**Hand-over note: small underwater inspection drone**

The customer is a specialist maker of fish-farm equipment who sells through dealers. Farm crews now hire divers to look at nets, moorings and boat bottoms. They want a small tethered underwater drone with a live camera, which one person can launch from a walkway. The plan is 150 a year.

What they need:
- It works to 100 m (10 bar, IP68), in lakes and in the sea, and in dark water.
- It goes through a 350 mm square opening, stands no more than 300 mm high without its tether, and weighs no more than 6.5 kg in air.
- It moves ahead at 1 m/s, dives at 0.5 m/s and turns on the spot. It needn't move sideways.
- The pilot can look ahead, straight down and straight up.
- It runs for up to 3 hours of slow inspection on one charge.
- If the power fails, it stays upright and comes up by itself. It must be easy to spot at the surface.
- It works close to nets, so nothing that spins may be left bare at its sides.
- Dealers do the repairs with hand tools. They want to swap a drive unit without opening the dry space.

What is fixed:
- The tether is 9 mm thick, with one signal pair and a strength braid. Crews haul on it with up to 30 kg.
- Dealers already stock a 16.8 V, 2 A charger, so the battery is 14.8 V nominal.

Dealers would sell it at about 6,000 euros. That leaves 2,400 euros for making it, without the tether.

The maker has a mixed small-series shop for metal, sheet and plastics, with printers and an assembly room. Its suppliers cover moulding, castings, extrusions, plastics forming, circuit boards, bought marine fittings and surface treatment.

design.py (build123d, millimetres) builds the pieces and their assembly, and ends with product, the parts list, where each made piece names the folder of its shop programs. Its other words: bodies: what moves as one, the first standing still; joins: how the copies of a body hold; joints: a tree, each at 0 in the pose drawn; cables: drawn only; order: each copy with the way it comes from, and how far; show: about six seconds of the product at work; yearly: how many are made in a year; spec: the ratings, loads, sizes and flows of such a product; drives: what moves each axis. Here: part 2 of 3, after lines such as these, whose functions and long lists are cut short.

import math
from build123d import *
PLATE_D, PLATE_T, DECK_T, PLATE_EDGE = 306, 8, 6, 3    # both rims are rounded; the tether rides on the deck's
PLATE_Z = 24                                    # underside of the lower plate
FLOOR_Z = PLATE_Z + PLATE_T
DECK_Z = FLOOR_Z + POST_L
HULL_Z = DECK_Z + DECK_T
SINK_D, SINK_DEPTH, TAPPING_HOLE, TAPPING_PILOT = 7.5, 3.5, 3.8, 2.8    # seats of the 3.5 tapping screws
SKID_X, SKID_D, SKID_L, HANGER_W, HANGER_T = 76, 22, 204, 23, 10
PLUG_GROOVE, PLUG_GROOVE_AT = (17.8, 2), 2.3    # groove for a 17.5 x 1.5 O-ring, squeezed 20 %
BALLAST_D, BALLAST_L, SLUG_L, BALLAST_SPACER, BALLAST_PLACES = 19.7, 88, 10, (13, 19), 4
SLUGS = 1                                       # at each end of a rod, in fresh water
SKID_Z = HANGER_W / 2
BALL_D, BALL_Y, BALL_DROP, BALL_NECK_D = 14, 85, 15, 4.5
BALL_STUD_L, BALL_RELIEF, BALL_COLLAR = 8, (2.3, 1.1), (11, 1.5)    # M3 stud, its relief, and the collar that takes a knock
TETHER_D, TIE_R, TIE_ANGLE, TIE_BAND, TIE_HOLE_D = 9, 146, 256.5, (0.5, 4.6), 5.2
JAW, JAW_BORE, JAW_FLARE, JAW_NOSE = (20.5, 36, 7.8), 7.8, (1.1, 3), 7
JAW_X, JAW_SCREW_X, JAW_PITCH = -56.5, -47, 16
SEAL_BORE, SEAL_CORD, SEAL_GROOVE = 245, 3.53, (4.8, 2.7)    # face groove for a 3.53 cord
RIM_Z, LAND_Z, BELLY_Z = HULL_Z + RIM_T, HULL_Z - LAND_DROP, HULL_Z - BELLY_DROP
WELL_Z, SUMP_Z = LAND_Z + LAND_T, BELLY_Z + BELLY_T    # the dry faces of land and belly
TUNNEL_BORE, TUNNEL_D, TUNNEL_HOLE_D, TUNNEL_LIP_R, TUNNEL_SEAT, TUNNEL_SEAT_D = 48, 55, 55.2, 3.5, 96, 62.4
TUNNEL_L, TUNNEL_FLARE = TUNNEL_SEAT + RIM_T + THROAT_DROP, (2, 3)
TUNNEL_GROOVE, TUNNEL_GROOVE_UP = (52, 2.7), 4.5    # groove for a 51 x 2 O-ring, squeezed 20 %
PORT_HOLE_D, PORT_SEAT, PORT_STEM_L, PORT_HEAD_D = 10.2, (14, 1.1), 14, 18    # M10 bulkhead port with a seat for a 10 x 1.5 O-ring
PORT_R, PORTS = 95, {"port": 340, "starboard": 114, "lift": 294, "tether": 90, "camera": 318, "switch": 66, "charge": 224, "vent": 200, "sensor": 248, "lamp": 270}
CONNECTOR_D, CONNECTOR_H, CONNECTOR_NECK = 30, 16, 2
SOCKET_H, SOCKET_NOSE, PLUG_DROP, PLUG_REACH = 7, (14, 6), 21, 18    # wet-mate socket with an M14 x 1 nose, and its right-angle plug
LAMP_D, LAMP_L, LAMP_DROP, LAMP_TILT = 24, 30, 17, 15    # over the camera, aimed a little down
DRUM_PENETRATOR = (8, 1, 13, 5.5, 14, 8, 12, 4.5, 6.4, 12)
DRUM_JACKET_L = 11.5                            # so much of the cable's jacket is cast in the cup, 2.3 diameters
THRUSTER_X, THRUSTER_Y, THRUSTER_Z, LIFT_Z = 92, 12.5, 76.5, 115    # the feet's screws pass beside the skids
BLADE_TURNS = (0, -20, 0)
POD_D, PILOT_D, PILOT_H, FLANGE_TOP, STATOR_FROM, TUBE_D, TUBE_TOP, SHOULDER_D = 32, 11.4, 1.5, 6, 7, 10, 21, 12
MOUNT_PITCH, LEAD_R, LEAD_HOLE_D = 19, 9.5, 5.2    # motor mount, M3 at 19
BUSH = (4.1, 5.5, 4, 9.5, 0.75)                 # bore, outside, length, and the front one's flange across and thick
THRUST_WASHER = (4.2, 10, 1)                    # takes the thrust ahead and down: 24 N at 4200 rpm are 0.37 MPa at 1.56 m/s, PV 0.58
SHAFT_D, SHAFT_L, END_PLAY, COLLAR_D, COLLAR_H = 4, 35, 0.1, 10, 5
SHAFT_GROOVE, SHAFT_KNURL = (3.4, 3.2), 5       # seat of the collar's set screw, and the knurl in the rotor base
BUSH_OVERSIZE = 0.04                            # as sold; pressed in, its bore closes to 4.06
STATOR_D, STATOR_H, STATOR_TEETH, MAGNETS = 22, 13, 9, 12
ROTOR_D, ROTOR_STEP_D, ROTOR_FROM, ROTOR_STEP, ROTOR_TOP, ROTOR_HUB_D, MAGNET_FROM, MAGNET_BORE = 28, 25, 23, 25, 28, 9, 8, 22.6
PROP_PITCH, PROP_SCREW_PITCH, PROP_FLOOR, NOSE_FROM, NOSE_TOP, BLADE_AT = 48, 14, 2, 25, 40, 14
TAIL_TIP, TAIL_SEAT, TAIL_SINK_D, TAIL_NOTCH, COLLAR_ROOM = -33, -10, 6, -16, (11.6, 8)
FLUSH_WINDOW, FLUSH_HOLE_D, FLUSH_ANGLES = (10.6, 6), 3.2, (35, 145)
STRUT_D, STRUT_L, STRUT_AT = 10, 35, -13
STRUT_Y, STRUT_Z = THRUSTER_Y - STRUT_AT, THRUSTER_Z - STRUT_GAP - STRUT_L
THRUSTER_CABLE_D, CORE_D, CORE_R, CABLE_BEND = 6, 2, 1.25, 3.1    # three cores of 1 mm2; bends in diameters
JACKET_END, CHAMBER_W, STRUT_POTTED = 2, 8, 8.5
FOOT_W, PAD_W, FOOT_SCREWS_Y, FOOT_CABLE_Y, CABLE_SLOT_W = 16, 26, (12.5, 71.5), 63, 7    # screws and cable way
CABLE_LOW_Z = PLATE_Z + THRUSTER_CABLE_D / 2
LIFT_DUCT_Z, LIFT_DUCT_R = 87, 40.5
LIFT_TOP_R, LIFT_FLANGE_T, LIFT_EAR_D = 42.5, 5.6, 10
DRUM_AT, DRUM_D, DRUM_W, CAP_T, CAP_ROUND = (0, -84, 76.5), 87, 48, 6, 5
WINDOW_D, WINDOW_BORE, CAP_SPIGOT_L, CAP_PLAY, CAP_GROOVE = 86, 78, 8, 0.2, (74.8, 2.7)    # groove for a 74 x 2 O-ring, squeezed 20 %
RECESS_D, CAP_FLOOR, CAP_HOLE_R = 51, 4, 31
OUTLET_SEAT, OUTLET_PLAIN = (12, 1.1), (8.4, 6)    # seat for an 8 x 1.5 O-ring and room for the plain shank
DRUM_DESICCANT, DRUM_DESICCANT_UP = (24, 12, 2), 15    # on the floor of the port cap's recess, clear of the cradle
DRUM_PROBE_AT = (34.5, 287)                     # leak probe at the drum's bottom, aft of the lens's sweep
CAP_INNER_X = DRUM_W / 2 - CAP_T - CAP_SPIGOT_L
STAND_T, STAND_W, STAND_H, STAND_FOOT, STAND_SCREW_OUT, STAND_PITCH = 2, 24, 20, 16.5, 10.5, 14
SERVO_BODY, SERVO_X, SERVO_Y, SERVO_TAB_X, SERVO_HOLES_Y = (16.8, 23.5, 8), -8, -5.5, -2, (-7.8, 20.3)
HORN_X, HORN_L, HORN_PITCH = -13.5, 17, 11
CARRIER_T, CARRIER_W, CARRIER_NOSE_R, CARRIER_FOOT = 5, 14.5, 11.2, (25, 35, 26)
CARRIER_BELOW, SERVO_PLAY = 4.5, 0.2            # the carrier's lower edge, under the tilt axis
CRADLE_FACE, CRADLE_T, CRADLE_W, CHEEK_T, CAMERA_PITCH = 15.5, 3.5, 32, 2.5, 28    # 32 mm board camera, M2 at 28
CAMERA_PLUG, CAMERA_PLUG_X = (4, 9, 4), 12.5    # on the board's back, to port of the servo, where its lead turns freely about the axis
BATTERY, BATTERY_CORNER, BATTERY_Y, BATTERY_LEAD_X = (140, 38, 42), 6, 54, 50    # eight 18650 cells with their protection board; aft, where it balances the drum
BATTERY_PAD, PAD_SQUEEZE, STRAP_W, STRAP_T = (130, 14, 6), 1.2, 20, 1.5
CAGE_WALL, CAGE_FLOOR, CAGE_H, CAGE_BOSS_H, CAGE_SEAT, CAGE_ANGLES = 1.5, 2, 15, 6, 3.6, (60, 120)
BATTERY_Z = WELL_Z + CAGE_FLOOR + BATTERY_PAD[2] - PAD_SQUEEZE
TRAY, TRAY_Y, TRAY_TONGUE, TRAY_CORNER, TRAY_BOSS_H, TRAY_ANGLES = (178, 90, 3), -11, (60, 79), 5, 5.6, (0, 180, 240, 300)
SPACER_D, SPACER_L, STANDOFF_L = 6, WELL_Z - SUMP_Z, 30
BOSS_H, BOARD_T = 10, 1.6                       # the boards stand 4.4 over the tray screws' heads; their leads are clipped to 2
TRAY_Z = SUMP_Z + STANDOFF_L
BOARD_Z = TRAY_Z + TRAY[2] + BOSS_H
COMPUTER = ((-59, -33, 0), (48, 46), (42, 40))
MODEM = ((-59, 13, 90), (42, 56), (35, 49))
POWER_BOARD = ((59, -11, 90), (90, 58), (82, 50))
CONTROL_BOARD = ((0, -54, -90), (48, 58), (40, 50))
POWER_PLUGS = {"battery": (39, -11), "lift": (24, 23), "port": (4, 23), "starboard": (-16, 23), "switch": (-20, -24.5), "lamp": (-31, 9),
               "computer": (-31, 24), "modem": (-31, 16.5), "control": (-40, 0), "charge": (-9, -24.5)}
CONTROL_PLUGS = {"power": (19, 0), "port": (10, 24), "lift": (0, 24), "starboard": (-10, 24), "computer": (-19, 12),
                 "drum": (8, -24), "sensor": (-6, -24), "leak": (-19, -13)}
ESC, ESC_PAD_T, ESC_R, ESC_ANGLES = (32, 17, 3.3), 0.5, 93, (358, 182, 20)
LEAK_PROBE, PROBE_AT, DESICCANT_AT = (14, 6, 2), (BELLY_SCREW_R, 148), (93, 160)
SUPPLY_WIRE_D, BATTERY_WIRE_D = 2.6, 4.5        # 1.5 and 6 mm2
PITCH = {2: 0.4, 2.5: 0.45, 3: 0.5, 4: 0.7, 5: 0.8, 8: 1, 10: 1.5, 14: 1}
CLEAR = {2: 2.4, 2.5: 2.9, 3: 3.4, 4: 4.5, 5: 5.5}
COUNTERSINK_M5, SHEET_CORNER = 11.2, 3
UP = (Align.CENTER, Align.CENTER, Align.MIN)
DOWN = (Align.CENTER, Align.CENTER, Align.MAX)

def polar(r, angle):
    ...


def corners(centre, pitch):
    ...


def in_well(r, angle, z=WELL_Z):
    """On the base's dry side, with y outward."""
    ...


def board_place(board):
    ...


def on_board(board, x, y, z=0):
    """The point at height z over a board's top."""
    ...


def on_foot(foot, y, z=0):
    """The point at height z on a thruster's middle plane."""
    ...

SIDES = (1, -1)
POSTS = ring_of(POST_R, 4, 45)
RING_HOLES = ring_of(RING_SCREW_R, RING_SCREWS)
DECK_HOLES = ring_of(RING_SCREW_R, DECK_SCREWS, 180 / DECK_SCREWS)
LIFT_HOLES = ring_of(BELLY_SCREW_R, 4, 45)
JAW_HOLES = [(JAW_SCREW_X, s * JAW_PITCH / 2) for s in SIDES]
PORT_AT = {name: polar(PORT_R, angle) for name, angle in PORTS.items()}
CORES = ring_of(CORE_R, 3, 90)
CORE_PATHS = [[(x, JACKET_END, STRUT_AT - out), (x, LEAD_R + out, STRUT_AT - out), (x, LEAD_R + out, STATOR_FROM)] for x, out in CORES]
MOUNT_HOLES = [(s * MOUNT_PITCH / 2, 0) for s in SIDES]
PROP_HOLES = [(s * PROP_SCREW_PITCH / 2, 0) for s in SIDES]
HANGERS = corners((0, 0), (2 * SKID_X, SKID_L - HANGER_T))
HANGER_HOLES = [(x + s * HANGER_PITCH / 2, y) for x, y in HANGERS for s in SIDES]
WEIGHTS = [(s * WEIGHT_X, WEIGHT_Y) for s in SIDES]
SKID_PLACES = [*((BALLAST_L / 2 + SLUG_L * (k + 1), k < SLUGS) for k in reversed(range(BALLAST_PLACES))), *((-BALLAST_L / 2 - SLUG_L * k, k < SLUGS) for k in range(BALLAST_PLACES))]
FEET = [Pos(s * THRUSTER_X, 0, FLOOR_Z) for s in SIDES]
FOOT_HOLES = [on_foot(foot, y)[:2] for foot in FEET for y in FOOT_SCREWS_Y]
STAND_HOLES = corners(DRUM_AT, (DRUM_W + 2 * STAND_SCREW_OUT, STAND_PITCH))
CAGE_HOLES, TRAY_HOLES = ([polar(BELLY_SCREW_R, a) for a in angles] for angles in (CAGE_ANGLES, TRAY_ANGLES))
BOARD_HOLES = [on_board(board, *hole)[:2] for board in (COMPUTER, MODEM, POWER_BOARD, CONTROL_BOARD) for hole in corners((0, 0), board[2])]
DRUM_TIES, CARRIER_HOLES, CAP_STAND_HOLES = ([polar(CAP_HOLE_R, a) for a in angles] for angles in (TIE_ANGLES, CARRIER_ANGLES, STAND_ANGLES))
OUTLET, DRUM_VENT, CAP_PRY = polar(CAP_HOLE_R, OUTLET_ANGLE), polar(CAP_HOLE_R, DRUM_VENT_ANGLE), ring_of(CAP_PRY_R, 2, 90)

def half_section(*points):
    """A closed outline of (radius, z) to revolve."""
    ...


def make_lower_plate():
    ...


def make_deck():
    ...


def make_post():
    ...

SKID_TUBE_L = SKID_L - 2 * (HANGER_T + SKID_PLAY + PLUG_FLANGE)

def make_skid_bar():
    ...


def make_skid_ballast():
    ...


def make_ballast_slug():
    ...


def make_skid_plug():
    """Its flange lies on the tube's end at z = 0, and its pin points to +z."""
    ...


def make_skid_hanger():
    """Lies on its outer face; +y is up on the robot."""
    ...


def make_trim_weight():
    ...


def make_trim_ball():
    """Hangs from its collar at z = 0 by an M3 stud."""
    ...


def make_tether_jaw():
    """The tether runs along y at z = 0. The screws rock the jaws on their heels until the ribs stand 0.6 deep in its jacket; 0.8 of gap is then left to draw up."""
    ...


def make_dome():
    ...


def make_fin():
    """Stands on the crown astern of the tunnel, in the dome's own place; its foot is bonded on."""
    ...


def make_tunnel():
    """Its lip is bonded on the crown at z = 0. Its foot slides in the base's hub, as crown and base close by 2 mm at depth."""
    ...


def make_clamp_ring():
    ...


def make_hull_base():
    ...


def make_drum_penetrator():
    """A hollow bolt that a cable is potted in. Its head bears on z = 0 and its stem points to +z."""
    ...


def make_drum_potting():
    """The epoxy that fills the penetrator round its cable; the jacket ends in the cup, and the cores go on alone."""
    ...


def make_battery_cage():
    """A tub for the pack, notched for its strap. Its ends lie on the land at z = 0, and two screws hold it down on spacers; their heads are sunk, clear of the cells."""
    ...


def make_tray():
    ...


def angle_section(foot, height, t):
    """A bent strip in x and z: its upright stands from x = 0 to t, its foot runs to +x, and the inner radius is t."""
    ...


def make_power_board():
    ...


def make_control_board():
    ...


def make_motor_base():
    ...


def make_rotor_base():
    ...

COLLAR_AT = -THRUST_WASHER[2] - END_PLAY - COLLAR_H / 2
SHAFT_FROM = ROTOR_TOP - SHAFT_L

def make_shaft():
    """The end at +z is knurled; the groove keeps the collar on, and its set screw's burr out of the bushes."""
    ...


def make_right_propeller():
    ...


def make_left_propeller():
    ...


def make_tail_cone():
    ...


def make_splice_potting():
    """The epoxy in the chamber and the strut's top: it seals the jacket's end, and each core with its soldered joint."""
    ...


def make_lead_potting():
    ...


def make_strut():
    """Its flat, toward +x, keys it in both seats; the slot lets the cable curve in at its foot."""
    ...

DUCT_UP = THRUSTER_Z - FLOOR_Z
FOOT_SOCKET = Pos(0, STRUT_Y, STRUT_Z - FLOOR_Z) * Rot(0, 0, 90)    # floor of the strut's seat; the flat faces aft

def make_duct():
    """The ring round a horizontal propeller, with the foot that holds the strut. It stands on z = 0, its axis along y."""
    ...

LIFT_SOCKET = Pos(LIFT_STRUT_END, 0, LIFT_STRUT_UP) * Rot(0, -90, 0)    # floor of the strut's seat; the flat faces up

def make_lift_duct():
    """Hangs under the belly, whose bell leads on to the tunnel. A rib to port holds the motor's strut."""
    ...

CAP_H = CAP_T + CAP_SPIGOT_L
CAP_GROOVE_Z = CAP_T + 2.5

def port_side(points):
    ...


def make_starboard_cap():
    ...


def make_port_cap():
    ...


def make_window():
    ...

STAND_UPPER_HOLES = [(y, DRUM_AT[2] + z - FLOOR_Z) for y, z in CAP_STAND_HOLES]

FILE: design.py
def make_drum_stand():
    with BuildPart() as stand:
        extrude(angle_section(STAND_FOOT, STAND_H, STAND_T), STAND_W / 2, both=True)
        fillet(stand.edges().filter_by(Axis.X).group_by(Axis.Z)[-1] + stand.edges().filter_by(Axis.Z).group_by(Axis.X)[-1], SHEET_CORNER)
        with Locations([(STAND_SCREW_OUT, s * STAND_PITCH / 2) for s in SIDES]):
            Hole(CLEAR[4] / 2)
        with Locations([Plane.YZ * Pos(*p) for p in STAND_UPPER_HOLES]):
            Hole(CLEAR[3] / 2)
    return stand.part


CARRIER_X = SERVO_TAB_X + CARRIER_T


def make_servo_carrier():
    """The servo's seat is open downward: the servo slides up into it, and its lead passes beside the plate."""
    with BuildPart() as carrier:
        with BuildSketch(Plane.YZ.offset(SERVO_TAB_X)):
            Circle(CARRIER_NOSE_R)
            with Locations((0, -CARRIER_BELOW)):
                Rectangle(CARRIER_FOOT[0], CARRIER_W, align=Align.MIN)
                Rectangle(4 * CARRIER_FOOT[0], CARRIER_W, align=(Align.CENTER, Align.MIN), mode=Mode.INTERSECT)
            with Locations((SERVO_Y + SERVO_BODY[1] / 2, SERVO_BODY[2] / 2 + SERVO_PLAY)):
                Rectangle(SERVO_BODY[1] + 2 * SERVO_PLAY, CARRIER_W, align=(Align.CENTER, Align.MAX), mode=Mode.SUBTRACT)
            with Locations([(y, 0) for y in SERVO_HOLES_Y]):
                Circle(1.8 / 2, mode=Mode.SUBTRACT)
        extrude(amount=CARRIER_T)
        with BuildSketch(Plane.YZ.offset(-CAP_INNER_X)):
            with Locations((CARRIER_FOOT[0], 0)):
                RectangleRounded(CARRIER_FOOT[1] - CARRIER_FOOT[0], CARRIER_FOOT[2], 3, align=(Align.MIN, Align.CENTER))
        extrude(amount=CAP_INNER_X + CARRIER_X)
        with Locations([Plane.YZ * Pos(*p) for p in CARRIER_HOLES + DRUM_TIES[:1]]):
            Hole(CLEAR[3] / 2)
    return carrier.part


CAMERA_HOLES = corners((0, 0), (CAMERA_PITCH, CAMERA_PITCH))
CRADLE_X = CRADLE_W / 2


def make_cradle():
    """One cheek on the servo's horn, whose two ball bearings carry it, and the camera across the front. It is open to port for the camera's plug."""
    with BuildPart() as cradle:
        with BuildSketch(Plane.XZ.offset(CRADLE_FACE)):
            Rectangle(CRADLE_W, CRADLE_W)
            with Locations((CRADLE_X, 0)):
                RectangleRounded(CRADLE_W + 21, 22, 3, mode=Mode.SUBTRACT)
        extrude(amount=-CRADLE_T)
        with BuildSketch(Plane.YZ.offset(-CRADLE_X)):
            Circle(8.5)
            Polygon((-CRADLE_FACE, -10), (0, -8.5), (0, 8.5), (-CRADLE_FACE, 10), align=None)
        extrude(amount=CHEEK_T)
        with Locations([Plane.XZ.offset(CRADLE_FACE) * Pos(*p) for p in CAMERA_HOLES]):
            Box(5, 5, 6, align=DOWN)
            Hole(1.8 / 2, 6)
        with Locations([Pos(-CRADLE_X, 0, s * HORN_PITCH / 2) * Rot(0, -90, 0) for s in SIDES]):
            Hole(CLEAR[2] / 2, CHEEK_T)
    return cradle.part


# ---- Bought parts, to their sizes
def make_screw(d, length, head, socket):
    """head: its outline as (radius, z) from the shank to the top; socket: across flats."""
    top = head[-1][1]
    with BuildPart() as screw:
        revolve(half_section((0, -length), (0.38 * d, -length), (d / 2, 0.12 * d - length), *head, (0, top)), Axis.Z)
        with BuildSketch(Plane.XY.offset(top)):
            RegularPolygon(socket / 2, 6, major_radius=False)
        extrude(amount=-0.4 * d, mode=Mode.SUBTRACT)
    return screw.part


def make_cap_screw(d, length):
    r, socket = {2: (1.9, 1.5), 2.5: (2.25, 2), 3: (2.75, 2.5), 4: (3.5, 3)}[d]
    return make_screw(d, length, [(d / 2, 0), (r, 0), (r, 0.9 * d), (0.9 * r, d)], socket)


def make_button_screw(d, length):
    r, socket = {3: (2.85, 2), 4: (3.8, 2.5), 5: (4.75, 3)}[d]
    return make_screw(d, length, [(d / 2, 0), (r, 0), (r, 0.08 * d), (0.9 * r, 0.22 * d), (0.45 * r, 0.55 * d)], socket)


def make_countersunk_screw(length):
    return make_screw(5, length, [(2.5, 2.5 - COUNTERSINK_M5 / 2), (COUNTERSINK_M5 / 2, 0)], 3)


def make_set_screw(d, length):
    return make_screw(d, length, [(d / 2, 0)], d / 2)


def make_tapping_screw(d, length):
    with BuildPart() as screw:
        revolve(half_section((0, -length), (0.1 * d, -length), (d / 2, 0.8 * d - length), (d / 2, 0), (0.95 * d, 0), (0.95 * d, 0.48 * d),
                             (0.63 * d, 0.83 * d), (0, 0.83 * d)), Axis.Z)
        with Locations(Pos(0, 0, 0.83 * d), Pos(0, 0, 0.83 * d) * Rot(0, 0, 90)):
            Box(d, d / 5, d / 2, align=DOWN, mode=Mode.SUBTRACT)
    return screw.part


def make_thin_nut():
    with BuildPart() as nut:
        with BuildSketch():
            RegularPolygon(8, 6, major_radius=False)
            Circle(5, mode=Mode.SUBTRACT)
        extrude(amount=5)
    return nut.part


def make_o_ring(bore, cord):
    with BuildPart() as ring:
        Torus((bore + cord) / 2, cord / 2)
    return ring.part


def make_sleeve(bore, outside, length):
    with BuildPart() as sleeve:
        Cylinder(outside / 2, length, align=UP)
        Hole(bore / 2)
    return sleeve.part


def make_front_bush():
    """Its flange stands on z = 0."""
    bore, outside, length, flange_d, flange_t = BUSH
    with BuildPart() as bush:
        Cylinder(flange_d / 2, flange_t, align=UP)
        Cylinder((outside + BUSH_OVERSIZE) / 2, length - flange_t, align=DOWN)
        Hole(bore / 2)
    return bush.part


def make_rear_bush():
    return make_sleeve(BUSH[0], BUSH[1] + BUSH_OVERSIZE, BUSH[2])


def make_collar():
    with BuildPart() as collar:
        Cylinder(COLLAR_D / 2, COLLAR_H)
        Hole(SHAFT_D / 2 + 0.01)
        Cylinder(3 / 2, COLLAR_D, rotation=(0, 90, 0), align=UP, mode=Mode.SUBTRACT)
    return collar.part


def make_stator():
    with BuildPart(Plane.XY.offset(STATOR_FROM)) as stator:
        Cylinder(STATOR_D / 2 - 1, STATOR_H, align=UP)    # windings in their epoxy
        with BuildSketch(Plane.XY.offset(STATOR_FROM + 1.5)):    # the teeth's shoes
            Circle(STATOR_D / 2)
            with PolarLocations(STATOR_D / 2, STATOR_TEETH):
                Rectangle(3, 1.6, mode=Mode.SUBTRACT)
        extrude(amount=STATOR_H - 3)
        Hole(TUBE_D / 2)
    return stator.part


def make_magnet_ring():
    with BuildPart() as ring:
        with BuildSketch(Plane.XY.offset(MAGNET_FROM)):
            Circle(ROTOR_D / 2)
            Circle(ROTOR_STEP_D / 2, mode=Mode.SUBTRACT)
        extrude(amount=ROTOR_STEP - MAGNET_FROM)
        with BuildSketch(Plane.XY.offset(MAGNET_FROM)):
            Circle(ROTOR_D / 2 - 1)
            Circle(MAGNET_BORE / 2, mode=Mode.SUBTRACT)
            with PolarLocations(MAGNET_BORE / 2, MAGNETS):
                Rectangle(4, 1.2, mode=Mode.SUBTRACT)
        extrude(amount=STATOR_H - 2)
    return ring.part


def make_servo_case():
    with BuildPart() as case:
        with Locations((SERVO_X, SERVO_Y, 0)):
            Box(*SERVO_BODY, align=(Align.MIN, Align.MIN, Align.CENTER))
        with BuildSketch(Plane.YZ.offset(SERVO_TAB_X)):
            with Locations((SERVO_Y + SERVO_BODY[1] / 2, 0)):
                RectangleRounded(SERVO_BODY[1] + 9, SERVO_BODY[2], 3)
            with Locations([(y, 0) for y in SERVO_HOLES_Y]):
                Circle(CLEAR[2] / 2, mode=Mode.SUBTRACT)
        extrude(amount=-1.5)
        with BuildSketch(Plane.YZ.offset(SERVO_X)):
            Circle(3.8)
            Circle(2.05, mode=Mode.SUBTRACT)
        extrude(amount=-2.5)
    return case.part


def make_servo_output():
    """The splined shaft with its two-armed horn."""
    with BuildPart(Plane.YZ.offset(HORN_X)) as output:
        with BuildSketch(Plane.YZ.offset(HORN_X)):
            SlotOverall(HORN_L, 7, rotation=90)
        extrude(amount=2.5)
        Cylinder(2, SERVO_X - HORN_X - 0.05, align=UP)
        with Locations([(0, s * HORN_PITCH / 2) for s in SIDES]):
            Hole(2 / 2)
    return output.part


def make_camera():
    with BuildPart(Plane.XZ.offset(CRADLE_FACE)) as camera:
        Box(CRADLE_W, CRADLE_W, BOARD_T, align=UP)
        Box(16, 16, 7, align=UP)
        Cylinder(7, 20, align=UP)
        with Locations((0, 0, 14)):
            Sphere(7.5, arc_size1=50, align=None)
        with Locations([(*p, BOARD_T) for p in corners((0, 0), (9, 24))]):    # LEDs
            Box(3.5, 3.5, 1.5, align=UP)
        with Locations((CAMERA_PLUG_X, 0)):    # keyed socket with its plug
            Box(*CAMERA_PLUG, align=DOWN)
        with Locations(CAMERA_HOLES):
            Hole(CLEAR[2] / 2)
    return camera.part


def make_fitting(head_d, head_h, face_d=0):
    """A sealed bulkhead fitting with an M10 stem; face_d: the recess in its head."""
    with BuildPart() as fitting:
        Cylinder(head_d / 2, head_h, align=DOWN)
        fillet(fitting.edges().sort_by(Axis.Z)[0], min(head_d / 8, head_h / 4))
        Cylinder(10 / 2, PORT_STEM_L, align=UP)
        if face_d:
            with Locations(Pos(0, 0, -head_h) * Rot(180, 0, 0)):
                Hole(face_d / 2, 1.5)
    return fitting.part


def make_camera_connector():
    with BuildPart() as connector:
        add(make_fitting(CONNECTOR_D, CONNECTOR_H, 8))
        with BuildSketch():
            Circle(CONNECTOR_D / 2)
            Circle(PORT_HEAD_D / 2, mode=Mode.SUBTRACT)
        extrude(amount=-CONNECTOR_NECK, mode=Mode.SUBTRACT)
    return connector.part


def make_socket():
    """Its contacts are moulded in, so it is tight with or without its plug."""
    with BuildPart() as socket:
        add(make_fitting(PORT_HEAD_D, SOCKET_H))
        Cylinder(SOCKET_NOSE[0] / 2, SOCKET_H + SOCKET_NOSE[1], align=DOWN)
    return socket.part


def make_plug(cable_d):
    """Moulded on its cable, which leaves toward +x; a sleeve locks it on the socket's nose."""
    nose_d, nose_l = SOCKET_NOSE
    with BuildPart() as plug:
        Cylinder(nose_d / 2, PLUG_DROP - SOCKET_H + 6.5, align=DOWN)
        fillet(plug.edges().sort_by(Axis.Z)[0], 3)
        Cylinder(PORT_HEAD_D / 2, nose_l + 1.5, align=DOWN)
        with Locations(Pos(0, 0, SOCKET_H - PLUG_DROP) * Rot(0, 90, 0)):
            Cylinder(cable_d / 2 + 1.5, PLUG_REACH, align=UP)
        Hole(nose_d / 2, nose_l + 0.6)
    return plug.part


LAMP_BARREL = Pos(0, 0, -LAMP_DROP) * Rot(90 + LAMP_TILT, 0, 0) * Pos(0, 0, -LAMP_D / 2)


def make_lamp():
    """A barrel on an M10 stem, with its own driver and flat port, cooled by the water."""
    with BuildPart() as lamp:
        add(make_fitting(PORT_HEAD_D, LAMP_DROP))
        with Locations(LAMP_BARREL):
            Cylinder(LAMP_D / 2, LAMP_L, align=UP)
        with Locations(LAMP_BARREL * Pos(0, 0, LAMP_L)):
            Hole(LAMP_D / 2 - 2.5, 1.5)
    return lamp.part


def make_block(size, corner):
    with BuildPart() as block:
        with BuildSketch():
            RectangleRounded(*size[:2], corner)
        extrude(amount=size[2])
    return block.part


def make_battery():
    with BuildPart() as pack:
        Box(*BATTERY, align=UP)
        fillet(pack.edges().filter_by(Axis.X), BATTERY_CORNER)
    return pack.part


def make_battery_strap():
    """Over the pack and under the cage's floor, which is z = 0."""
    with BuildPart() as strap:
        with BuildSketch(Plane.YZ) as loop:
            Rectangle(BATTERY[1], BATTERY_Z + BATTERY[2] - WELL_Z, align=(Align.CENTER, Align.MIN))
            fillet(loop.vertices().group_by(Axis.Y)[-1], BATTERY_CORNER)
            inside = loop.face()
            offset(amount=STRAP_T)
            add(inside, mode=Mode.SUBTRACT)
        extrude(amount=STRAP_W / 2, both=True)
    return strap.part


def module(board, parts):
    """A bought board; parts: place and size of its sockets and large chips."""
    _, size, pitch = board
    with BuildPart() as unit:
        add(make_block((*size, BOARD_T), 3))
        with Locations(corners((0, 0), pitch)):
            Hole(2.7 / 2)
        for place, part in parts:
            with Locations((*place, BOARD_T)):
                Box(*part, align=UP)
    return unit.part


def make_computer():
    return module(COMPUTER, [((7, -13), (16, 21, 13.5)), ((-9, -14), (6, 19, 14)), ((21, 3), (5, 20, 8.5)), ((-4, 8), (14, 14, 1.5))])


def make_modem():
    return module(MODEM, [((0, -18), (16, 18, 13)), ((0, 5), (14, 14, 2)), ((4, 23), (10, 8, 10)), ((-15, -4), (8, 10, 8))])


def make_tether_tie():
    """Round the tether, up through the deck and across its top, which is z = 0."""
    drop = DECK_T + TETHER_D / 2
    with BuildPart() as tie:
        with BuildSketch(Plane.YZ):
            for grow, mode in ((TIE_BAND[0], Mode.ADD), (0, Mode.SUBTRACT)):
                with Locations((0, -drop)):
                    Circle(TETHER_D / 2 + grow, mode=mode)
                    Rectangle(TETHER_D + 2 * grow, drop + grow, align=(Align.CENTER, Align.MIN), mode=mode)
                if grow:
                    with Locations((TETHER_D / 2, 0)):
                        Rectangle(8, 3, align=(Align.CENTER, Align.MIN))    # its ball lock
        extrude(amount=TIE_BAND[1] / 2, both=True)
    return tie.part


# ---- Where the units stand
FLIP = Rot(180, 0, 0)
POD_NAMES = ("port", "starboard", "lift")
PODS = [*(foot * Pos(0, THRUSTER_Y, DUCT_UP) * Rot(90, 0, 0) for foot in FEET), Pos(0, 0, LIFT_Z) * Rot(0, 0, 90) * Rot(0, 180, 0)]
ROTORS = [pod * Rot(0, 0, turn) for pod, turn in zip(PODS, BLADE_TURNS)]
LIFT_DUCT, TUNNEL = Pos(0, 0, LIFT_DUCT_Z), Pos(0, 0, RIM_Z + TUNNEL_SEAT)
STRUTS = [*(foot * FOOT_SOCKET for foot in FEET), LIFT_DUCT * LIFT_SOCKET]
DRUM = Pos(*DRUM_AT)
PORT_CAP = DRUM * Plane((DRUM_W / 2, 0, 0), x_dir=(0, -1, 0), z_dir=(-1, 0, 0)).location
STARBOARD_CAP = DRUM * Plane((-DRUM_W / 2, 0, 0), x_dir=(0, 1, 0), z_dir=(1, 0, 0)).location
OUTLET_AT = PORT_CAP * Pos(*port_side([OUTLET])[0])
STANDS = [Pos(s * DRUM_W / 2, DRUM_AT[1], FLOOR_Z) * Rot(0, 0, 90 - 90 * s) for s in SIDES]
TO_PORT, TO_STARBOARD, TO_BOW = Rot(0, 90, 0), Rot(0, -90, 0), Rot(90, 0, 0)
PORT_PLACE = {name: Pos(*p, LAND_Z) for name, p in PORT_AT.items()}
PLUG_TURNS = {"port": 105, "starboard": 207, "lift": 62, "tether": 232}    # the way that each plug's cable leaves
PLUGS = {name: PORT_PLACE[name] * Pos(0, 0, -SOCKET_H) * Rot(0, 0, turn) for name, turn in PLUG_TURNS.items()}
ESC_AT, PROBE, DESICCANT = [in_well(ESC_R, angle) for angle in ESC_ANGLES], in_well(*PROBE_AT, SUMP_Z), in_well(*DESICCANT_AT)
JAW_AT = (JAW_X, 0, BELLY_Z - JAW[2])
SKID_PLUGS = [Pos(x, math.copysign(SKID_TUBE_L / 2, y), SKID_Z) * Rot(0, 0, 180 * (y > 0)) * TO_BOW for x, y in HANGERS]
COLLARS = [pod * Pos(0, 0, COLLAR_AT) * Rot(0, 0, FLUSH_ANGLES[0]) for pod in PODS]
DRUM_PROBE = DRUM * Rot(DRUM_PROBE_AT[1] - 90, 0, 0) * Pos(CAP_INNER_X, 0, DRUM_PROBE_AT[0]) * TO_STARBOARD * Rot(0, 0, 90)

if __name__ == "__main__":
    post, skid_bar, skid_hanger, trim_weight = make_post(), make_skid_bar(), make_skid_hanger(), make_trim_weight()
    skid_plug, skid_ballast, slug, ballast_spacer = make_skid_plug(), make_skid_ballast(), make_ballast_slug(), make_sleeve(*BALLAST_SPACER, SLUG_L)
    jaw, leak_probe = make_tether_jaw(), make_block(LEAK_PROBE, 1)
    spacer, standoff = make_sleeve(3.2, SPACER_D, SPACER_L), make_sleeve(3.2, SPACER_D, STANDOFF_L)
    duct, strut, tail_cone, right_propeller = make_duct(), make_strut(), make_tail_cone(), make_right_propeller()
    motor_base, rotor_base, stator, magnet_ring = make_motor_base(), make_rotor_base(), make_stator(), make_magnet_ring()
    shaft, collar, lead_potting, splice_potting = make_shaft(), make_collar(), make_lead_potting(), make_splice_potting()
    front_bush, rear_bush, thrust_washer = make_front_bush(), make_rear_bush(), make_sleeve(*THRUST_WASHER)
    drum_stand, nut, socket, thruster_plug = make_drum_stand(), make_thin_nut(), make_socket(), make_plug(THRUSTER_CABLE_D)
    port_seal, cap_seal, skid_seal = make_o_ring(10, 1.5), make_o_ring(CAP_GROOVE[0], 2), make_o_ring(PLUG_GROOVE[0], 1.5)
    esc, thermal_pad = make_block(ESC, 1), make_block((*ESC[:2], ESC_PAD_T), 1)
    m5x16, m4x20, m4x12, m3x16 = make_countersunk_screw(16), make_cap_screw(4, 20), make_cap_screw(4, 12), make_cap_screw(3, 16)
    m3x40, m3x10, m2_5x6, m2x5 = make_cap_screw(3, 40), make_cap_screw(3, 10), make_cap_screw(2.5, 6), make_cap_screw(2, 5)
    button_m5x8, button_m4x10, button_m3x40 = make_button_screw(5, 8), make_button_screw(4, 10), make_button_screw(3, 40)
    button_m5x16, button_m3x20, button_m3x8 = make_button_screw(5, 16), make_button_screw(3, 20), make_button_screw(3, 8)
    st3_5, st2_2, grub_m3 = make_tapping_screw(3.5, 13), make_tapping_screw(2.2, 6.5), make_set_screw(3, 3)
    assembly = Compound(children=[
        Pos(0, 0, PLATE_Z) * make_lower_plate(),  # Lower plate-1
        Pos(0, 0, DECK_Z) * make_deck(),  # Deck-1
        *[Pos(*p, FLOOR_Z) * post for p in POSTS],  # Post
        *[Pos(*p, HULL_Z) * m5x16 for p in POSTS],  # Upper post screw
        *[Pos(*p, PLATE_Z) * FLIP * m5x16 for p in POSTS],  # Lower post screw
        *[Pos(s * SKID_X, 0, SKID_Z) * TO_BOW * skid_bar for s in SIDES],  # Skid bar
        *[Pos(s * SKID_X, BALLAST_L / 2, SKID_Z) * TO_BOW * skid_ballast for s in SIDES],  # Skid ballast
        *[Pos(s * SKID_X, y, SKID_Z) * TO_BOW * slug for s in SIDES for y, filled in SKID_PLACES if filled],  # Ballast slug
        *[Pos(s * SKID_X, y, SKID_Z) * TO_BOW * ballast_spacer for s in SIDES for y, filled in SKID_PLACES if not filled],  # Ballast spacer
        *[place * skid_plug for place in SKID_PLUGS],  # Skid plug
        *[place * Pos(0, 0, -PLUG_GROOVE_AT - PLUG_GROOVE[1] / 2) * skid_seal for place in SKID_PLUGS],  # Skid seal
        *[Pos(x, math.copysign(SKID_L / 2, y), SKID_Z) * Rot(0, 0, 180 * (y < 0)) * TO_BOW * skid_hanger for x, y in HANGERS],  # Skid hanger
        *[Pos(*p, FLOOR_Z - SINK_DEPTH) * st3_5 for p in HANGER_HOLES],  # Hanger screw
        *[Pos(*p, 0) * trim_weight for p in WEIGHTS],  # Trim weight
        *[Pos(*p, FLOOR_Z) * button_m5x16 for p in WEIGHTS],  # Weight screw
        Pos(0, BALL_Y, PLATE_Z) * make_trim_ball(),  # Trim ball-1
        *[Pos(*JAW_AT) * turn * jaw for turn in (FLIP, Pos())],  # Tether jaw
        *[Pos(*p, BELLY_Z - 2 * JAW[2]) * FLIP * m4x20 for p in JAW_HOLES],  # Jaw screw
        Pos(*polar(TIE_R, TIE_ANGLE), HULL_Z) * Rot(0, 0, TIE_ANGLE) * make_tether_tie(),  # Tether tie-1

        Pos(0, 0, HULL_Z) * make_hull_base(),  # Hull base-1
        Pos(0, 0, RIM_Z - SEAL_GROOVE[1] / 2) * make_o_ring(SEAL_BORE, SEAL_CORD),  # Dome seal-1
        Pos(0, 0, RIM_Z) * make_dome(),  # Dome-1
        Pos(0, 0, RIM_Z) * make_fin(),  # Fin-1
        TUNNEL * make_tunnel(),  # Tunnel-1
        TUNNEL * Pos(0, 0, TUNNEL_GROOVE_UP + TUNNEL_GROOVE[1] / 2 - TUNNEL_L) * make_o_ring(TUNNEL_GROOVE[0], 2),  # Tunnel seal-1
        Pos(0, 0, RIM_Z) * make_clamp_ring(),  # Clamp ring-1
        *[Pos(*p, HULL_Z) * FLIP * m4x12 for p in RING_HOLES],  # Ring screw
        *[Pos(*p, DECK_Z) * FLIP * button_m4x10 for p in DECK_HOLES],  # Deck screw
        *[PORT_PLACE[name] * socket for name in POD_NAMES],  # Thruster socket
        *[PLUGS[name] * thruster_plug for name in POD_NAMES],  # Thruster plug
        PORT_PLACE["tether"] * make_socket(),  # Tether socket-1
        PLUGS["tether"] * make_plug(TETHER_D),  # Tether plug-1
        PORT_PLACE["camera"] * make_camera_connector(),  # Camera connector-1
        PORT_PLACE["switch"] * make_fitting(PORT_HEAD_D, 16),  # Power switch-1
        PORT_PLACE["charge"] * make_fitting(PORT_HEAD_D, 16),  # Charge port-1
        PORT_PLACE["vent"] * make_fitting(PORT_HEAD_D, 7, 6),  # Vent plug-1
        PORT_PLACE["sensor"] * make_fitting(PORT_HEAD_D, 8, 4),  # Pressure sensor-1
        PORT_PLACE["lamp"] * make_lamp(),  # LED lamp-1
        *[place * Pos(0, 0, PORT_SEAT[1] / 2) * port_seal for place in PORT_PLACE.values()],  # Port seal
        *[in_well(PORT_R, angle) * nut for angle in PORTS.values()],  # Port nut

        *[place * thermal_pad for place in ESC_AT],  # Thermal pad
        *[place * Pos(0, 0, ESC_PAD_T) * esc for place in ESC_AT],  # Motor controller
        *[place * leak_probe for place in (PROBE, DRUM_PROBE)],  # Leak probe
        DESICCANT * make_block((26, 14, 5), 3),  # Desiccant-1
        *[Pos(*p, SUMP_Z) * spacer for p in CAGE_HOLES],  # Spacer
        Pos(0, BATTERY_Y, WELL_Z) * make_battery_cage(),  # Battery cage-1
        *[Pos(*p, WELL_Z + CAGE_SEAT) * button_m3x20 for p in CAGE_HOLES],  # Cage screw
        Pos(0, BATTERY_Y, WELL_Z + CAGE_FLOOR) * make_block(BATTERY_PAD, 3),  # Battery pad-1
        Pos(0, BATTERY_Y, BATTERY_Z) * make_battery(),  # Battery-1
        Pos(0, BATTERY_Y, WELL_Z) * make_battery_strap(),  # Battery strap-1
        *[Pos(*p, SUMP_Z) * standoff for p in TRAY_HOLES],  # Standoff
        Pos(0, 0, TRAY_Z) * make_tray(),  # Tray-1
        *[Pos(*p, TRAY_Z + TRAY_BOSS_H) * m3x40 for p in TRAY_HOLES],  # Tray screw
        board_place(COMPUTER) * make_computer(),  # Computer-1
        board_place(MODEM) * make_modem(),  # Modem-1
        board_place(POWER_BOARD) * make_power_board(),  # Power board-1

        board_place(CONTROL_BOARD) * make_control_board(),  # Control board-1
        *[Pos(*p, BOARD_Z + BOARD_T) * st2_2 for p in BOARD_HOLES],  # Board screw

        *[foot * duct for foot in FEET],  # Duct
        *[Pos(*p, PLATE_Z + SINK_DEPTH) * FLIP * st3_5 for p in FOOT_HOLES],  # Foot screw
        LIFT_DUCT * make_lift_duct(),  # Lift duct-1
        *[Pos(*p, BELLY_Z - LIFT_FLANGE_T) * FLIP * m3x10 for p in LIFT_HOLES],  # Lift screw
        *[place * strut for place in STRUTS],  # Strut
        *[pod * tail_cone for pod in PODS],  # Tail cone
        *[pod * Pos(*p, TAIL_SEAT) * FLIP * m3x16 for pod in PODS for p in MOUNT_HOLES],  # Motor screw
        *[pod * motor_base for pod in PODS],  # Motor base
        *[pod * stator for pod in PODS],  # Stator
        *[pod * Pos(0, LEAD_R) * lead_potting for pod in PODS],  # Stator lead potting
        *[pod * splice_potting for pod in PODS],  # Thruster lead potting
        *[pod * Pos(0, 0, TUBE_TOP) * front_bush for pod in PODS],  # Front bush
        *[pod * rear_bush for pod in PODS],  # Rear bush
        *[pod * FLIP * thrust_washer for pod in PODS],  # Thrust washer
        *[rotor * rotor_base for rotor in ROTORS],  # Rotor base
        *[pod * magnet_ring for pod in PODS],  # Magnet ring
        *[pod * Pos(0, 0, SHAFT_FROM) * shaft for pod in PODS],  # Shaft
        *[place * collar for place in COLLARS],  # Collar
        *[place * Pos(SHAFT_GROOVE[0] / 2 + 3, 0) * TO_PORT * grub_m3 for place in COLLARS],  # Collar set screw
        *[rotor * right_propeller for rotor in (ROTORS[0], ROTORS[2])],  # Right propeller
        ROTORS[1] * make_left_propeller(),  # Left propeller-1
        *[rotor * Pos(*p, ROTOR_TOP + PROP_FLOOR) * m2_5x6 for rotor in ROTORS for p in PROP_HOLES],  # Propeller screw

        PORT_CAP * make_port_cap(),  # Port cap-1
        STARBOARD_CAP * make_starboard_cap(),  # Starboard cap-1
        *[cap * Pos(0, 0, CAP_GROOVE_Z + CAP_GROOVE[1] / 2) * cap_seal for cap in (PORT_CAP, STARBOARD_CAP)],  # Cap seal
        DRUM * TO_PORT * make_window(),  # Window-1
        *[DRUM * Pos(DRUM_W / 2, *p) * TO_PORT * button_m3x40 for p in DRUM_TIES],  # Drum tie
        OUTLET_AT * make_drum_penetrator(),  # Drum penetrator-1
        OUTLET_AT * make_drum_potting(),  # Drum potting-1
        OUTLET_AT * Pos(0, 0, OUTLET_SEAT[1] / 2) * make_o_ring(8, 1.5),  # Outlet seal-1
        DRUM * Pos(DRUM_W / 2, *DRUM_VENT) * TO_PORT * button_m5x8,  # Drum vent screw-1
        PORT_CAP * Pos(0, DRUM_DESICCANT_UP, CAP_FLOOR) * make_block(DRUM_DESICCANT, 3),  # Drum desiccant-1
        DRUM * make_servo_carrier(),  # Servo carrier-1
        *[DRUM * Pos(CARRIER_X, *p) * TO_PORT * m3x16 for p in CARRIER_HOLES],  # Carrier screw
        DRUM * make_servo_case(),  # Servo case-1
        DRUM * make_servo_output(),  # Servo output-1
        *[DRUM * Pos(SERVO_TAB_X - 1.5, y, 0) * TO_STARBOARD * st2_2 for y in SERVO_HOLES_Y],  # Servo screw
        DRUM * make_cradle(),  # Cradle-1
        *[DRUM * Pos(-CRADLE_X, 0, s * HORN_PITCH / 2) * TO_STARBOARD * m2x5 for s in SIDES],  # Horn screw
        DRUM * make_camera(),  # Camera-1
        *[DRUM * Pos(x, -CRADLE_FACE - BOARD_T, z) * TO_BOW * st2_2 for x, z in CAMERA_HOLES],  # Camera screw
        *[place * drum_stand for place in STANDS],  # Drum stand
        *[place * Pos(STAND_T, *p) * TO_PORT * button_m3x8 for place in STANDS for p in STAND_UPPER_HOLES],  # Cap screw
        *[Pos(*p, FLOOR_Z + STAND_T) * button_m4x10 for p in STAND_HOLES],  # Stand screw
    ])


# ---- The product
def copies(name, count, first=1):
    return [f"{name}-{k}" for k in range(first, first + count)]


def put(names, way=None, travel=40, **more):
    return {"put": [names] if isinstance(names, str) else names, **({"from": list(way), "travel": travel} if way else {}), **more}


def made(material, finish, *names, **more):
    return {name: {"folder": name.lower().replace(" ", "_"), "material": material, "finish": finish, **more} for name in names}


def fasteners(kind, *names):
    return {name: {"bought": kind, "material": STAINLESS} for name in names}


def o_ring(size):
    return {"bought": f"ORING {size}", "material": "rubber NBR"}


def unit(name, finish, grams, material=None, **more):
    return {"bought": name, "finish": finish, "grams": grams, **({"material": material} if material else {}), **more}


def thread(male, d, start, end):
    return {"male": male, "d": d, "pitch": PITCH[d], "from": list(start), "to": list(end)}


def point(place):
    return [round(v, 2) for v in place.position]


def heading(place, way=(0, 0, 1)):
    return [round(v, 4) for v in (place * Pos(*way)).position - place.position]


def cable(d, finish, *route, bend=CABLE_BEND):
    """A cable along the corners of route, each rounded to bend x d."""
    route = [Vector(*p) for p in route]
    ways = [(b - a).normalized() for a, b in zip(route, route[1:])]
    stops = [(route[0], ways[0])]
    for corner, before, after in zip(route[1:], ways, ways[1:]):
        cut = bend * d * math.tan(math.radians(before.get_angle(after)) / 2)
        stops += [(corner - before * cut, before), (corner + after * cut, after)]
    stops.append((route[-1], ways[-1]))
    stops = [stop for k, stop in enumerate(stops) if not k or (stop[0] - stops[k - 1][0]).length > 0.5]
    return {"d": d, "finish": finish, "through": [["frame", [round(v, 2) for v in p], [round(v, 3) for v in way]] for p, way in stops]}


def arch(d, finish, start, end, z, *by):
    """Up from one socket, across at height z by way of any further places, and down into the other."""
    return cable(d, finish, start, *((*p[:2], z) for p in (start, *by, end)), end)


def slack(d, finish, *route):
    """A cable that hangs in a free curve; route: place and way."""
    return {"d": d, "finish": finish, "through": [["frame", list(p), list(way)] for p, way in route]}


def power(name):
    return on_board(POWER_BOARD, *POWER_PLUGS[name])


def control(name):
    return on_board(CONTROL_BOARD, *CONTROL_PLUGS[name])


def stem(name, x=0, y=0):
    return (PORT_AT[name][0] + x, PORT_AT[name][1] + y, LAND_Z + PORT_STEM_L)


def from_plug(name, reach=PLUG_REACH):
    return tuple(point(PLUGS[name] * Pos(reach, 0, SOCKET_H - PLUG_DROP)))


def on_esc(k, x, y):
    return tuple(point(ESC_AT[k] * Pos(x, y, ESC_PAD_T + ESC[2])))


def in_drum(x, y, z):
    return (DRUM_AT[0] + x, DRUM_AT[1] + y, DRUM_AT[2] + z)


def on_pack(x, y=0):
    return (x, BATTERY_Y + y, BATTERY_Z + BATTERY[2])


def into_foot(k):
    return [on_foot(FEET[k], y, CABLE_LOW_Z) for y in (FOOT_CABLE_Y, STRUT_Y)]


def thruster_cables(k, *route):
    """From the plug along route and through the strut; then core by core to the stator."""
    return [cable(THRUSTER_CABLE_D, "black rubber", from_plug(POD_NAMES[k]), *route, point(PODS[k] * Pos(0, JACKET_END, STRUT_AT))),
            *(cable(CORE_D, colour, *(point(PODS[k] * Pos(*p)) for p in path)) for path, colour in zip(CORE_PATHS, PHASES))]


def phase_wires(k, end, *by):
    """From one end of a controller, under the tray, to its socket."""
    return [arch(CORE_D, colour, on_esc(k, 11 * end, 2.4 * n - 6), stem(POD_NAMES[k], *core), TRAY_Z - 3.5, *((x + 2.2 * n, y - 1.2 * n) for x, y in by))
            for n, (core, colour) in enumerate(zip(CORES, PHASES))]


def supply_wires(k, end, z, *by, stack=0):
    """From the power board's XT30 to the other end of a controller; stack: how far minus runs above plus."""
    x, y = POWER_PLUGS[POD_NAMES[k]]
    return [arch(SUPPLY_WIRE_D, colour, on_board(POWER_BOARD, x + 2.5 * s, y), on_esc(k, 11 * end + 2 * s, 4), z - s * stack / 2, *by)
            for s, colour in zip(SIDES, POLES)]


def motor_steps(k):
    """Builds one thruster's motor aside, as the group motor k."""
    nose = heading(PODS[k - 1])
    tail = [-v for v in nose]
    return [{"group": f"rotor {k}", "steps": [put(f"Rotor base-{k}"), put(f"Shaft-{k}", tail), put(f"Magnet ring-{k}", tail)]},
            {"group": f"motor {k}", "steps": [put(f"Motor base-{k}"), put(f"Stator-{k}", nose), put(f"Stator lead potting-{k}", in_place="poured"),
                                              put(f"Front bush-{k}", nose), put(f"Rear bush-{k}", tail),
                                              put(f"@rotor {k}", nose), put(f"Thrust washer-{k}", tail), put(f"Collar-{k}", tail),
                                              put(f"Collar set screw-{k}", heading(COLLARS[k - 1], (1, 0, 0)), 10),
                                              put(PROPELLERS[k - 1], nose), put(copies("Propeller screw", 2, 2 * k - 1), nose, 20)]}]


def thruster_steps(k, duct, way_out):
    """Builds the group thruster k; way_out: how the tail cone with its strut leaves the duct. A plug in the duct centres the cone while the bonds cure."""
    foot, nose, tail = (heading(place, way) for place, way in ((STRUTS[k - 1], BELOW), (PODS[k - 1], ABOVE), (PODS[k - 1], BELOW)))
    return [*motor_steps(k),
            {"group": f"tail {k}", "steps": [put(f"Tail cone-{k}"), put(f"Strut-{k}", foot, 20)]},
            {"group": f"thruster {k}", "steps": [put(duct), put(f"@tail {k}", path=way_out), put(f"@motor {k}", nose, 60), put(copies("Motor screw", 2, 2 * k - 1), tail),
                                                 put(f"Thruster lead potting-{k}", in_place="poured")]}]


def skid_steps(k, stern, bow):
    """Builds the group skid k, and fills it from the bow; stern, bow: the numbers of its plugs."""
    slugs, spacers = (copies(name, 2 * count, 2 * count * (k - 1) + 1) for name, count in (("Ballast slug", SLUGS), ("Ballast spacer", BALLAST_PLACES - SLUGS)))
    filling = [(slugs if filled else spacers).pop(0) for _, filled in SKID_PLACES]
    filling.insert(BALLAST_PLACES, f"Skid ballast-{k}")
    return [*({"group": f"plug {n}", "steps": [put(f"Skid plug-{n}"), put(f"Skid seal-{n}", way, 10)]} for n, way in ((stern, BOW), (bow, STERN))),
            {"group": f"skid {k}", "steps": [put(f"Skid bar-{k}"), put(f"@plug {stern}", STERN, 15), *(put(name, BOW, SKID_L) for name in filling),
                                             put(f"@plug {bow}", BOW, 15), put(f"Skid hanger-{stern}", STERN, 15), put(f"Skid hanger-{bow}", BOW, 15)]}]


ABOVE, BELOW, BOW, STERN, PORT, STARBOARD = (0, 0, 1), (0, 0, -1), (0, -1, 0), (0, 1, 0), (1, 0, 0), (-1, 0, 0)
PROPELLERS = ("Right propeller-1", "Left propeller-1", "Right propeller-2")
PHASES, POLES = ("blue rubber", "green rubber", "white rubber"), ("red rubber", "black rubber")
FITTINGS = [*copies("Thruster socket", 3), "Tether socket-1", "Camera connector-1", "Power switch-1", "Charge port-1", "Vent plug-1", "Pressure sensor-1", "LED lamp-1"]
STEM_THREAD = [thread(True, 10, (0, 0, 4), (0, 0, PORT_STEM_L))]
SOCKET_THREADS = [*STEM_THREAD, thread(True, SOCKET_NOSE[0], (0, 0, -SOCKET_H), (0, 0, -SOCKET_H - SOCKET_NOSE[1]))]
SLEEVE_THREAD = [thread(False, SOCKET_NOSE[0], (0, 0, 0), (0, 0, -SOCKET_NOSE[1] - 0.6))]
ALUMINIUM, STAINLESS, ANODISED, BLACK = "aluminium 6061-T6", "stainless steel 316", "black anodised", "black plastic"
MOTOR = "frameless brushless outrunner motor 28x17, 9 teeth, 12 magnets, 540 rpm/V, 16 V 12.5 A, potted for flooded running"
SERVO = "micro servo 23.5x8x17, 5 V 0.25 N m, 250:1, two ball bearings, with potentiometer and horn"
TIE_AT = (*polar(TIE_R, TIE_ANGLE), DECK_Z - TETHER_D / 2)
PATCH = "with nylon thread lock patch"    # to DIN 267-28
BEARING = "PPS bearing grade for running under water, PV 0.7 MPa m/s even when dry"
PROBE_TOP, DRUM_PROBE_TOP = (point(place * Pos(0, 0, LEAK_PROBE[2])) for place in (PROBE, DRUM_PROBE))
JACKET_IN_CUP = in_drum(DRUM_W / 2 + DRUM_PENETRATOR[5] - DRUM_JACKET_L, *OUTLET)
OUTLET_MOUTH = in_drum(DRUM_W / 2 + DRUM_PENETRATOR[5], *OUTLET)
OUTLET_INSIDE = in_drum(DRUM_W / 2 - DRUM_PENETRATOR[2], *OUTLET)

product = {
    "name": "Tethered inspection ROV",
    "yearly": 150,
    "pieces": {
        **made("HDPE", BLACK, "Deck"),
        **made("HDPE", BLACK, "Lower plate", threads=[thread(False, 3, (0, BALL_Y, 0), (0, BALL_Y, PLATE_T))]),
        **made(ALUMINIUM, ANODISED, "Post", "Skid bar", "Skid plug", "Hull base", "Clamp ring", "Tether jaw", "Strut", "Motor base", "Rotor base", "Starboard cap"),
        **made(ALUMINIUM, ANODISED, "Port cap", threads=[thread(False, 8, (*port_side([OUTLET])[0], OUTLET_PLAIN[1]), (*port_side([OUTLET])[0], CAP_H))]),
        **made(ALUMINIUM, ANODISED, "Drum penetrator", threads=[thread(True, 8, (0, 0, DRUM_PENETRATOR[3]), (0, 0, DRUM_PENETRATOR[2]))]),
        **made("aluminium 5052-H32", ANODISED, "Drum stand"),
        **made("free-cutting steel 11SMnPb30", "zinc steel", "Skid ballast", "Ballast slug"),
        **made("brass C360", "brass", "Trim weight"),
        **made("brass C360", "brass", "Trim ball", threads=[thread(True, 3, (0, 0, BALL_RELIEF[1]), (0, 0, BALL_STUD_L))]),
        **made(STAINLESS, "stainless steel", "Shaft"),
        **made("PC", "#dde032 paint", "Dome", "Tunnel"),
        **made("PC", "clear", "Window"),
        **made("TPU", "#dde032 rubber", "Fin"),
        **made("ASA", BLACK, "Skid hanger", "Duct", "Lift duct", "Tail cone", "Servo carrier", "Cradle"),
        **made("PETG", "grey plastic", "Battery cage", "Tray"),
        **made("resin", BLACK, "Right propeller", "Left propeller"),
        **made("FR4", "green plastic", "Power board", "Control board"),
        # Screws in metal take an anti-corrosion paste; those on the thrusters, the tether's jaws and the servo's horn take thread locker. All O-rings take silicone grease.
        # The plates creep and shrink in cold water, so the screws that clamp them to metal are self-locking.
        **fasteners(f"ISO10642 M5x16 {PATCH}", "Upper post screw", "Lower post screw"),
        **fasteners(f"ISO7380 M5x16 {PATCH}", "Weight screw"),
        **fasteners(f"ISO7380 M4x10 {PATCH}", "Deck screw"),
        **fasteners("TAPPING 3.5x13", "Hanger screw", "Foot screw"),
        **fasteners("TAPPING 2.2x6.5", "Board screw", "Servo screw", "Camera screw"),
        **fasteners("ISO4762 M4x12", "Ring screw"),
        **fasteners("ISO4762 M4x20", "Jaw screw"),
        **fasteners("ISO4762 M3x16", "Motor screw", "Carrier screw"),
        **fasteners("ISO4762 M3x10", "Lift screw"),
        **fasteners("ISO4762 M2.5x6", "Propeller screw"),
        **fasteners("ISO4762 M2x5", "Horn screw"),
        **fasteners("ISO7380 M4x10", "Stand screw"),
        **fasteners("ISO4762 M3x40", "Tray screw"),
        **fasteners("ISO7380 M3x20", "Cage screw"),
        **fasteners("ISO7380 M3x8", "Cap screw"),
        **fasteners("ISO4026 M3x3", "Collar set screw"),
        "Port nut": {"bought": "ISO4035 M10", "material": ALUMINIUM},
        "Spacer": unit("spacer 6x3.2x12", "white plastic", 0.3, "PA6"),
        "Standoff": unit("spacer 6x3.2x30", "white plastic", 0.7, "PA6"),
        "Ballast spacer": unit("spacer 19x13x10", "white plastic", 1.7, "PA6"),
        "Skid seal": o_ring("17.5x1.5"),
        "Dome seal": o_ring("245x3.53"),
        "Port seal": o_ring("10x1.5"),
        "Tunnel seal": o_ring("51x2"),
        "Cap seal": o_ring("74x2"),
        "Outlet seal": o_ring("8x1.5"),
        "Drum tie": unit("sealing screw M3x40, button head with O-ring", "stainless steel", 2.3, STAINLESS, threads=[thread(True, 3, (0, 0, 0), (0, 0, -40))]),
        "Drum vent screw": unit("sealing screw M5x8, button head with O-ring", "stainless steel", 2.2, STAINLESS, threads=[thread(True, 5, (0, 0, 0), (0, 0, -8))]),
        "Collar": unit("shaft collar 4x10x5", "stainless steel", 2.5, STAINLESS, threads=[thread(False, 3, (SHAFT_D / 2, 0, 0), (COLLAR_D / 2, 0, 0))]),
        "Front bush": unit(f"flanged plain bush 4.1x5.5x4, {BEARING}", "grey plastic", 0.1, "PPS"),
        "Rear bush": unit(f"plain bush 4.1x5.5x4, {BEARING}", "grey plastic", 0.1, "PPS"),
        "Thrust washer": unit(f"thrust washer 4.2x10x1, {BEARING}", "grey plastic", 0.1, "PPS"),
        "Stator": unit(MOTOR, "copper", 24),
        "Magnet ring": unit(MOTOR, "steel", 22),
        "Servo case": unit(SERVO, "dark blue plastic", 10),
        "Servo output": unit(SERVO, "aluminium", 2,
                             threads=[thread(False, 2, (HORN_X, 0, s * HORN_PITCH / 2), (HORN_X + 2.5, 0, s * HORN_PITCH / 2)) for s in SIDES]),
        "Camera": unit("USB board camera 32x32, 1080p, 130 degree lens, with its own 150 lm light, 5 V 2.5 W", BLACK, 15),
        "Camera connector": unit("wet-mate bulkhead connector M10, 6 poles, with plug and locking sleeve", BLACK, 26, threads=STEM_THREAD),
        "Thruster socket": unit("wet-mate bulkhead socket M10, 3 poles 20 A, 30 bar open-faced", ANODISED, 9, threads=SOCKET_THREADS),
        "Thruster plug": unit("wet-mate right-angle plug, 3 poles 20 A, moulded on 3 x 1 mm2 cable", BLACK, 7, threads=SLEEVE_THREAD),
        "Tether socket": unit("wet-mate bulkhead socket M10, 2 poles, 30 bar open-faced", ANODISED, 9, threads=SOCKET_THREADS),
        "Tether plug": unit("wet-mate right-angle plug, 2 poles, moulded on the tether", BLACK, 7, threads=SLEEVE_THREAD),
        "Power switch": unit("rotary bulkhead switch M10, 26 V 5 A, 30 bar", ANODISED, 14, threads=STEM_THREAD),
        "Charge port": unit("wet-mate charge connector M10, 2 poles 5 A, with cap", BLACK, 14, threads=STEM_THREAD),
        "Vent plug": unit("pressure relief valve and vacuum test port M10, opens at 0.3 bar", ANODISED, 8, threads=STEM_THREAD),
        "Pressure sensor": unit("pressure and temperature sensor M10, 30 bar, I2C 3.3 V", "stainless steel", 18, STAINLESS, threads=STEM_THREAD),
        **{name: unit("epoxy potting compound", BLACK, grams, "epoxy") for name, grams in (("Thruster lead potting", 2), ("Drum potting", 0.3), ("Stator lead potting", 0.1))},
        "Motor controller": unit("brushless motor controller (ESC) 7-26 V 30 A, reversible", "blue plastic", 14),
        "Thermal pad": unit("self-adhesive thermal pad 32x17x0.5", "light grey rubber", 0.7, "silicone"),
        "Leak probe": unit("self-adhesive leak probe, two bare contacts", "white plastic", 0.4),
        "Desiccant": unit("self-adhesive silica gel pack 2 g", "white plastic", 2),
        "Drum desiccant": unit("self-adhesive silica gel pad 24x12x2", "white plastic", 0.5),
        "Battery": unit("lithium-ion battery pack 4S2P 140x38x42, 14.8 V 5000 mAh 40 A, with balancing protection board and thermistor", "blue plastic", 400),
        "Battery pad": unit("self-adhesive foam pad 130x14x6", "black foam", 1, "foam"),
        "Battery strap": unit("hook-and-loop strap 20 x 250", "black fabric", 4, "fabric", flexible=True),
        "Computer": unit("single-board computer 48x46 with Ethernet and USB, 5 V 3 W", "blue plastic", 26),
        "Modem": unit("power-line Ethernet modem module, 5 V 2 W", "blue plastic", 25),
        "LED lamp": unit("bulkhead LED lamp M10, 800 lm, 10-20 V 8 W, 120 degree beam, with dimmable driver, 30 bar", ANODISED, 38, threads=STEM_THREAD),
        "Tether tie": unit("ball-lock cable tie 4.6 x 150, coated black, 800 N", "black paint", 1.5, STAINLESS, flexible=True),
    },
    "bodies": {
        "frame": [],
        **{f"{name} rotor": [*(f"{piece}-{k}" for piece in ("Rotor base", "Magnet ring", "Shaft", "Collar", "Collar set screw")), PROPELLERS[k - 1],
                             *copies("Propeller screw", 2, 2 * k - 1)] for k, name in enumerate(POD_NAMES, 1)},
        "camera": ["Servo output-1", "Cradle-1", "Camera-1", *copies("Horn screw", 2), *copies("Camera screw", 4)],
    },
    "joins": [
        *[[f"{a}-{k}", f"{b}-{k}", how] for k in (1, 2, 3) for a, b, how in (
            ("Stator", "Motor base", "glue"), ("Stator lead potting", "Motor base", "glue"), ("Front bush", "Motor base", "press"), ("Rear bush", "Motor base", "press"), ("Shaft", "Rotor base", "press"),
            ("Magnet ring", "Rotor base", "glue"), ("Motor controller", "Thermal pad", "glue"), ("Thruster lead potting", "Tail cone", "glue"),
            ("Thruster lead potting", "Strut", "glue"), ("Strut", "Tail cone", "glue"))],
        *[[name, "Hull base-1", "glue"] for name in (*copies("Thermal pad", 3), "Leak probe-1", "Desiccant-1")],
        *[[f"Strut-{k}", duct, "glue"] for k, duct in enumerate(("Duct-1", "Duct-2", "Lift duct-1"), 1)],
        *[[name, "Port cap-1", "glue"] for name in ("Leak probe-2", "Drum desiccant-1")],
        ["Tunnel-1", "Dome-1", "glue"],
        ["Fin-1", "Dome-1", "glue"],
        ["Drum potting-1", "Drum penetrator-1", "glue"],
        ["Battery pad-1", "Battery cage-1", "glue"],
        *[["Battery strap-1", name, "tie"] for name in ("Battery-1", "Battery cage-1")],
        ["Tether tie-1", "Deck-1", "tie"],
    ],
    "joints": [
        *[{"name": f"{name} thruster", "type": "hinge", "on": "frame", "moves": f"{name} rotor", "at": point(pod * Pos(0, 0, BLADE_AT)), "axis": heading(pod)}
          for name, pod in zip(POD_NAMES, PODS)],
        {"name": "camera tilt", "type": "hinge", "on": "frame", "moves": "camera", "at": list(DRUM_AT), "axis": [1, 0, 0], "range": [-90, 90]},
    ],
    # 540 rpm/V gives 0.0177 N m/A: 8 A rated, 12.5 A peak. At 4200 rpm a horizontal thruster pushes about 24 N.
    # The lift thruster pushes about 18 N down through the tunnel, for 0.6 m/s, and 14 N up.
    # Thrust ahead acts 65 mm under the centre of drag: 6 N lift the bow 10 degrees, and 16 N (0.7 to 0.9 m/s) 30 degrees. The control board eases
    # the thrust at that pitch, by its inertial unit, and tilts the camera to keep the horizon. Full thrust is for turning and for short bursts.
    "drives": [
        *[{"joint": f"{name} thruster", "by": [f"Stator-{k}", f"Magnet ring-{k}"], "rated": 0.14, "peak": 0.22, "speed": 25200} for k, name in enumerate(POD_NAMES, 1)],
        {"joint": "camera tilt", "by": ["Servo case-1", "Servo output-1"], "rated": 0.08, "peak": 0.25, "speed": 500},
    ],
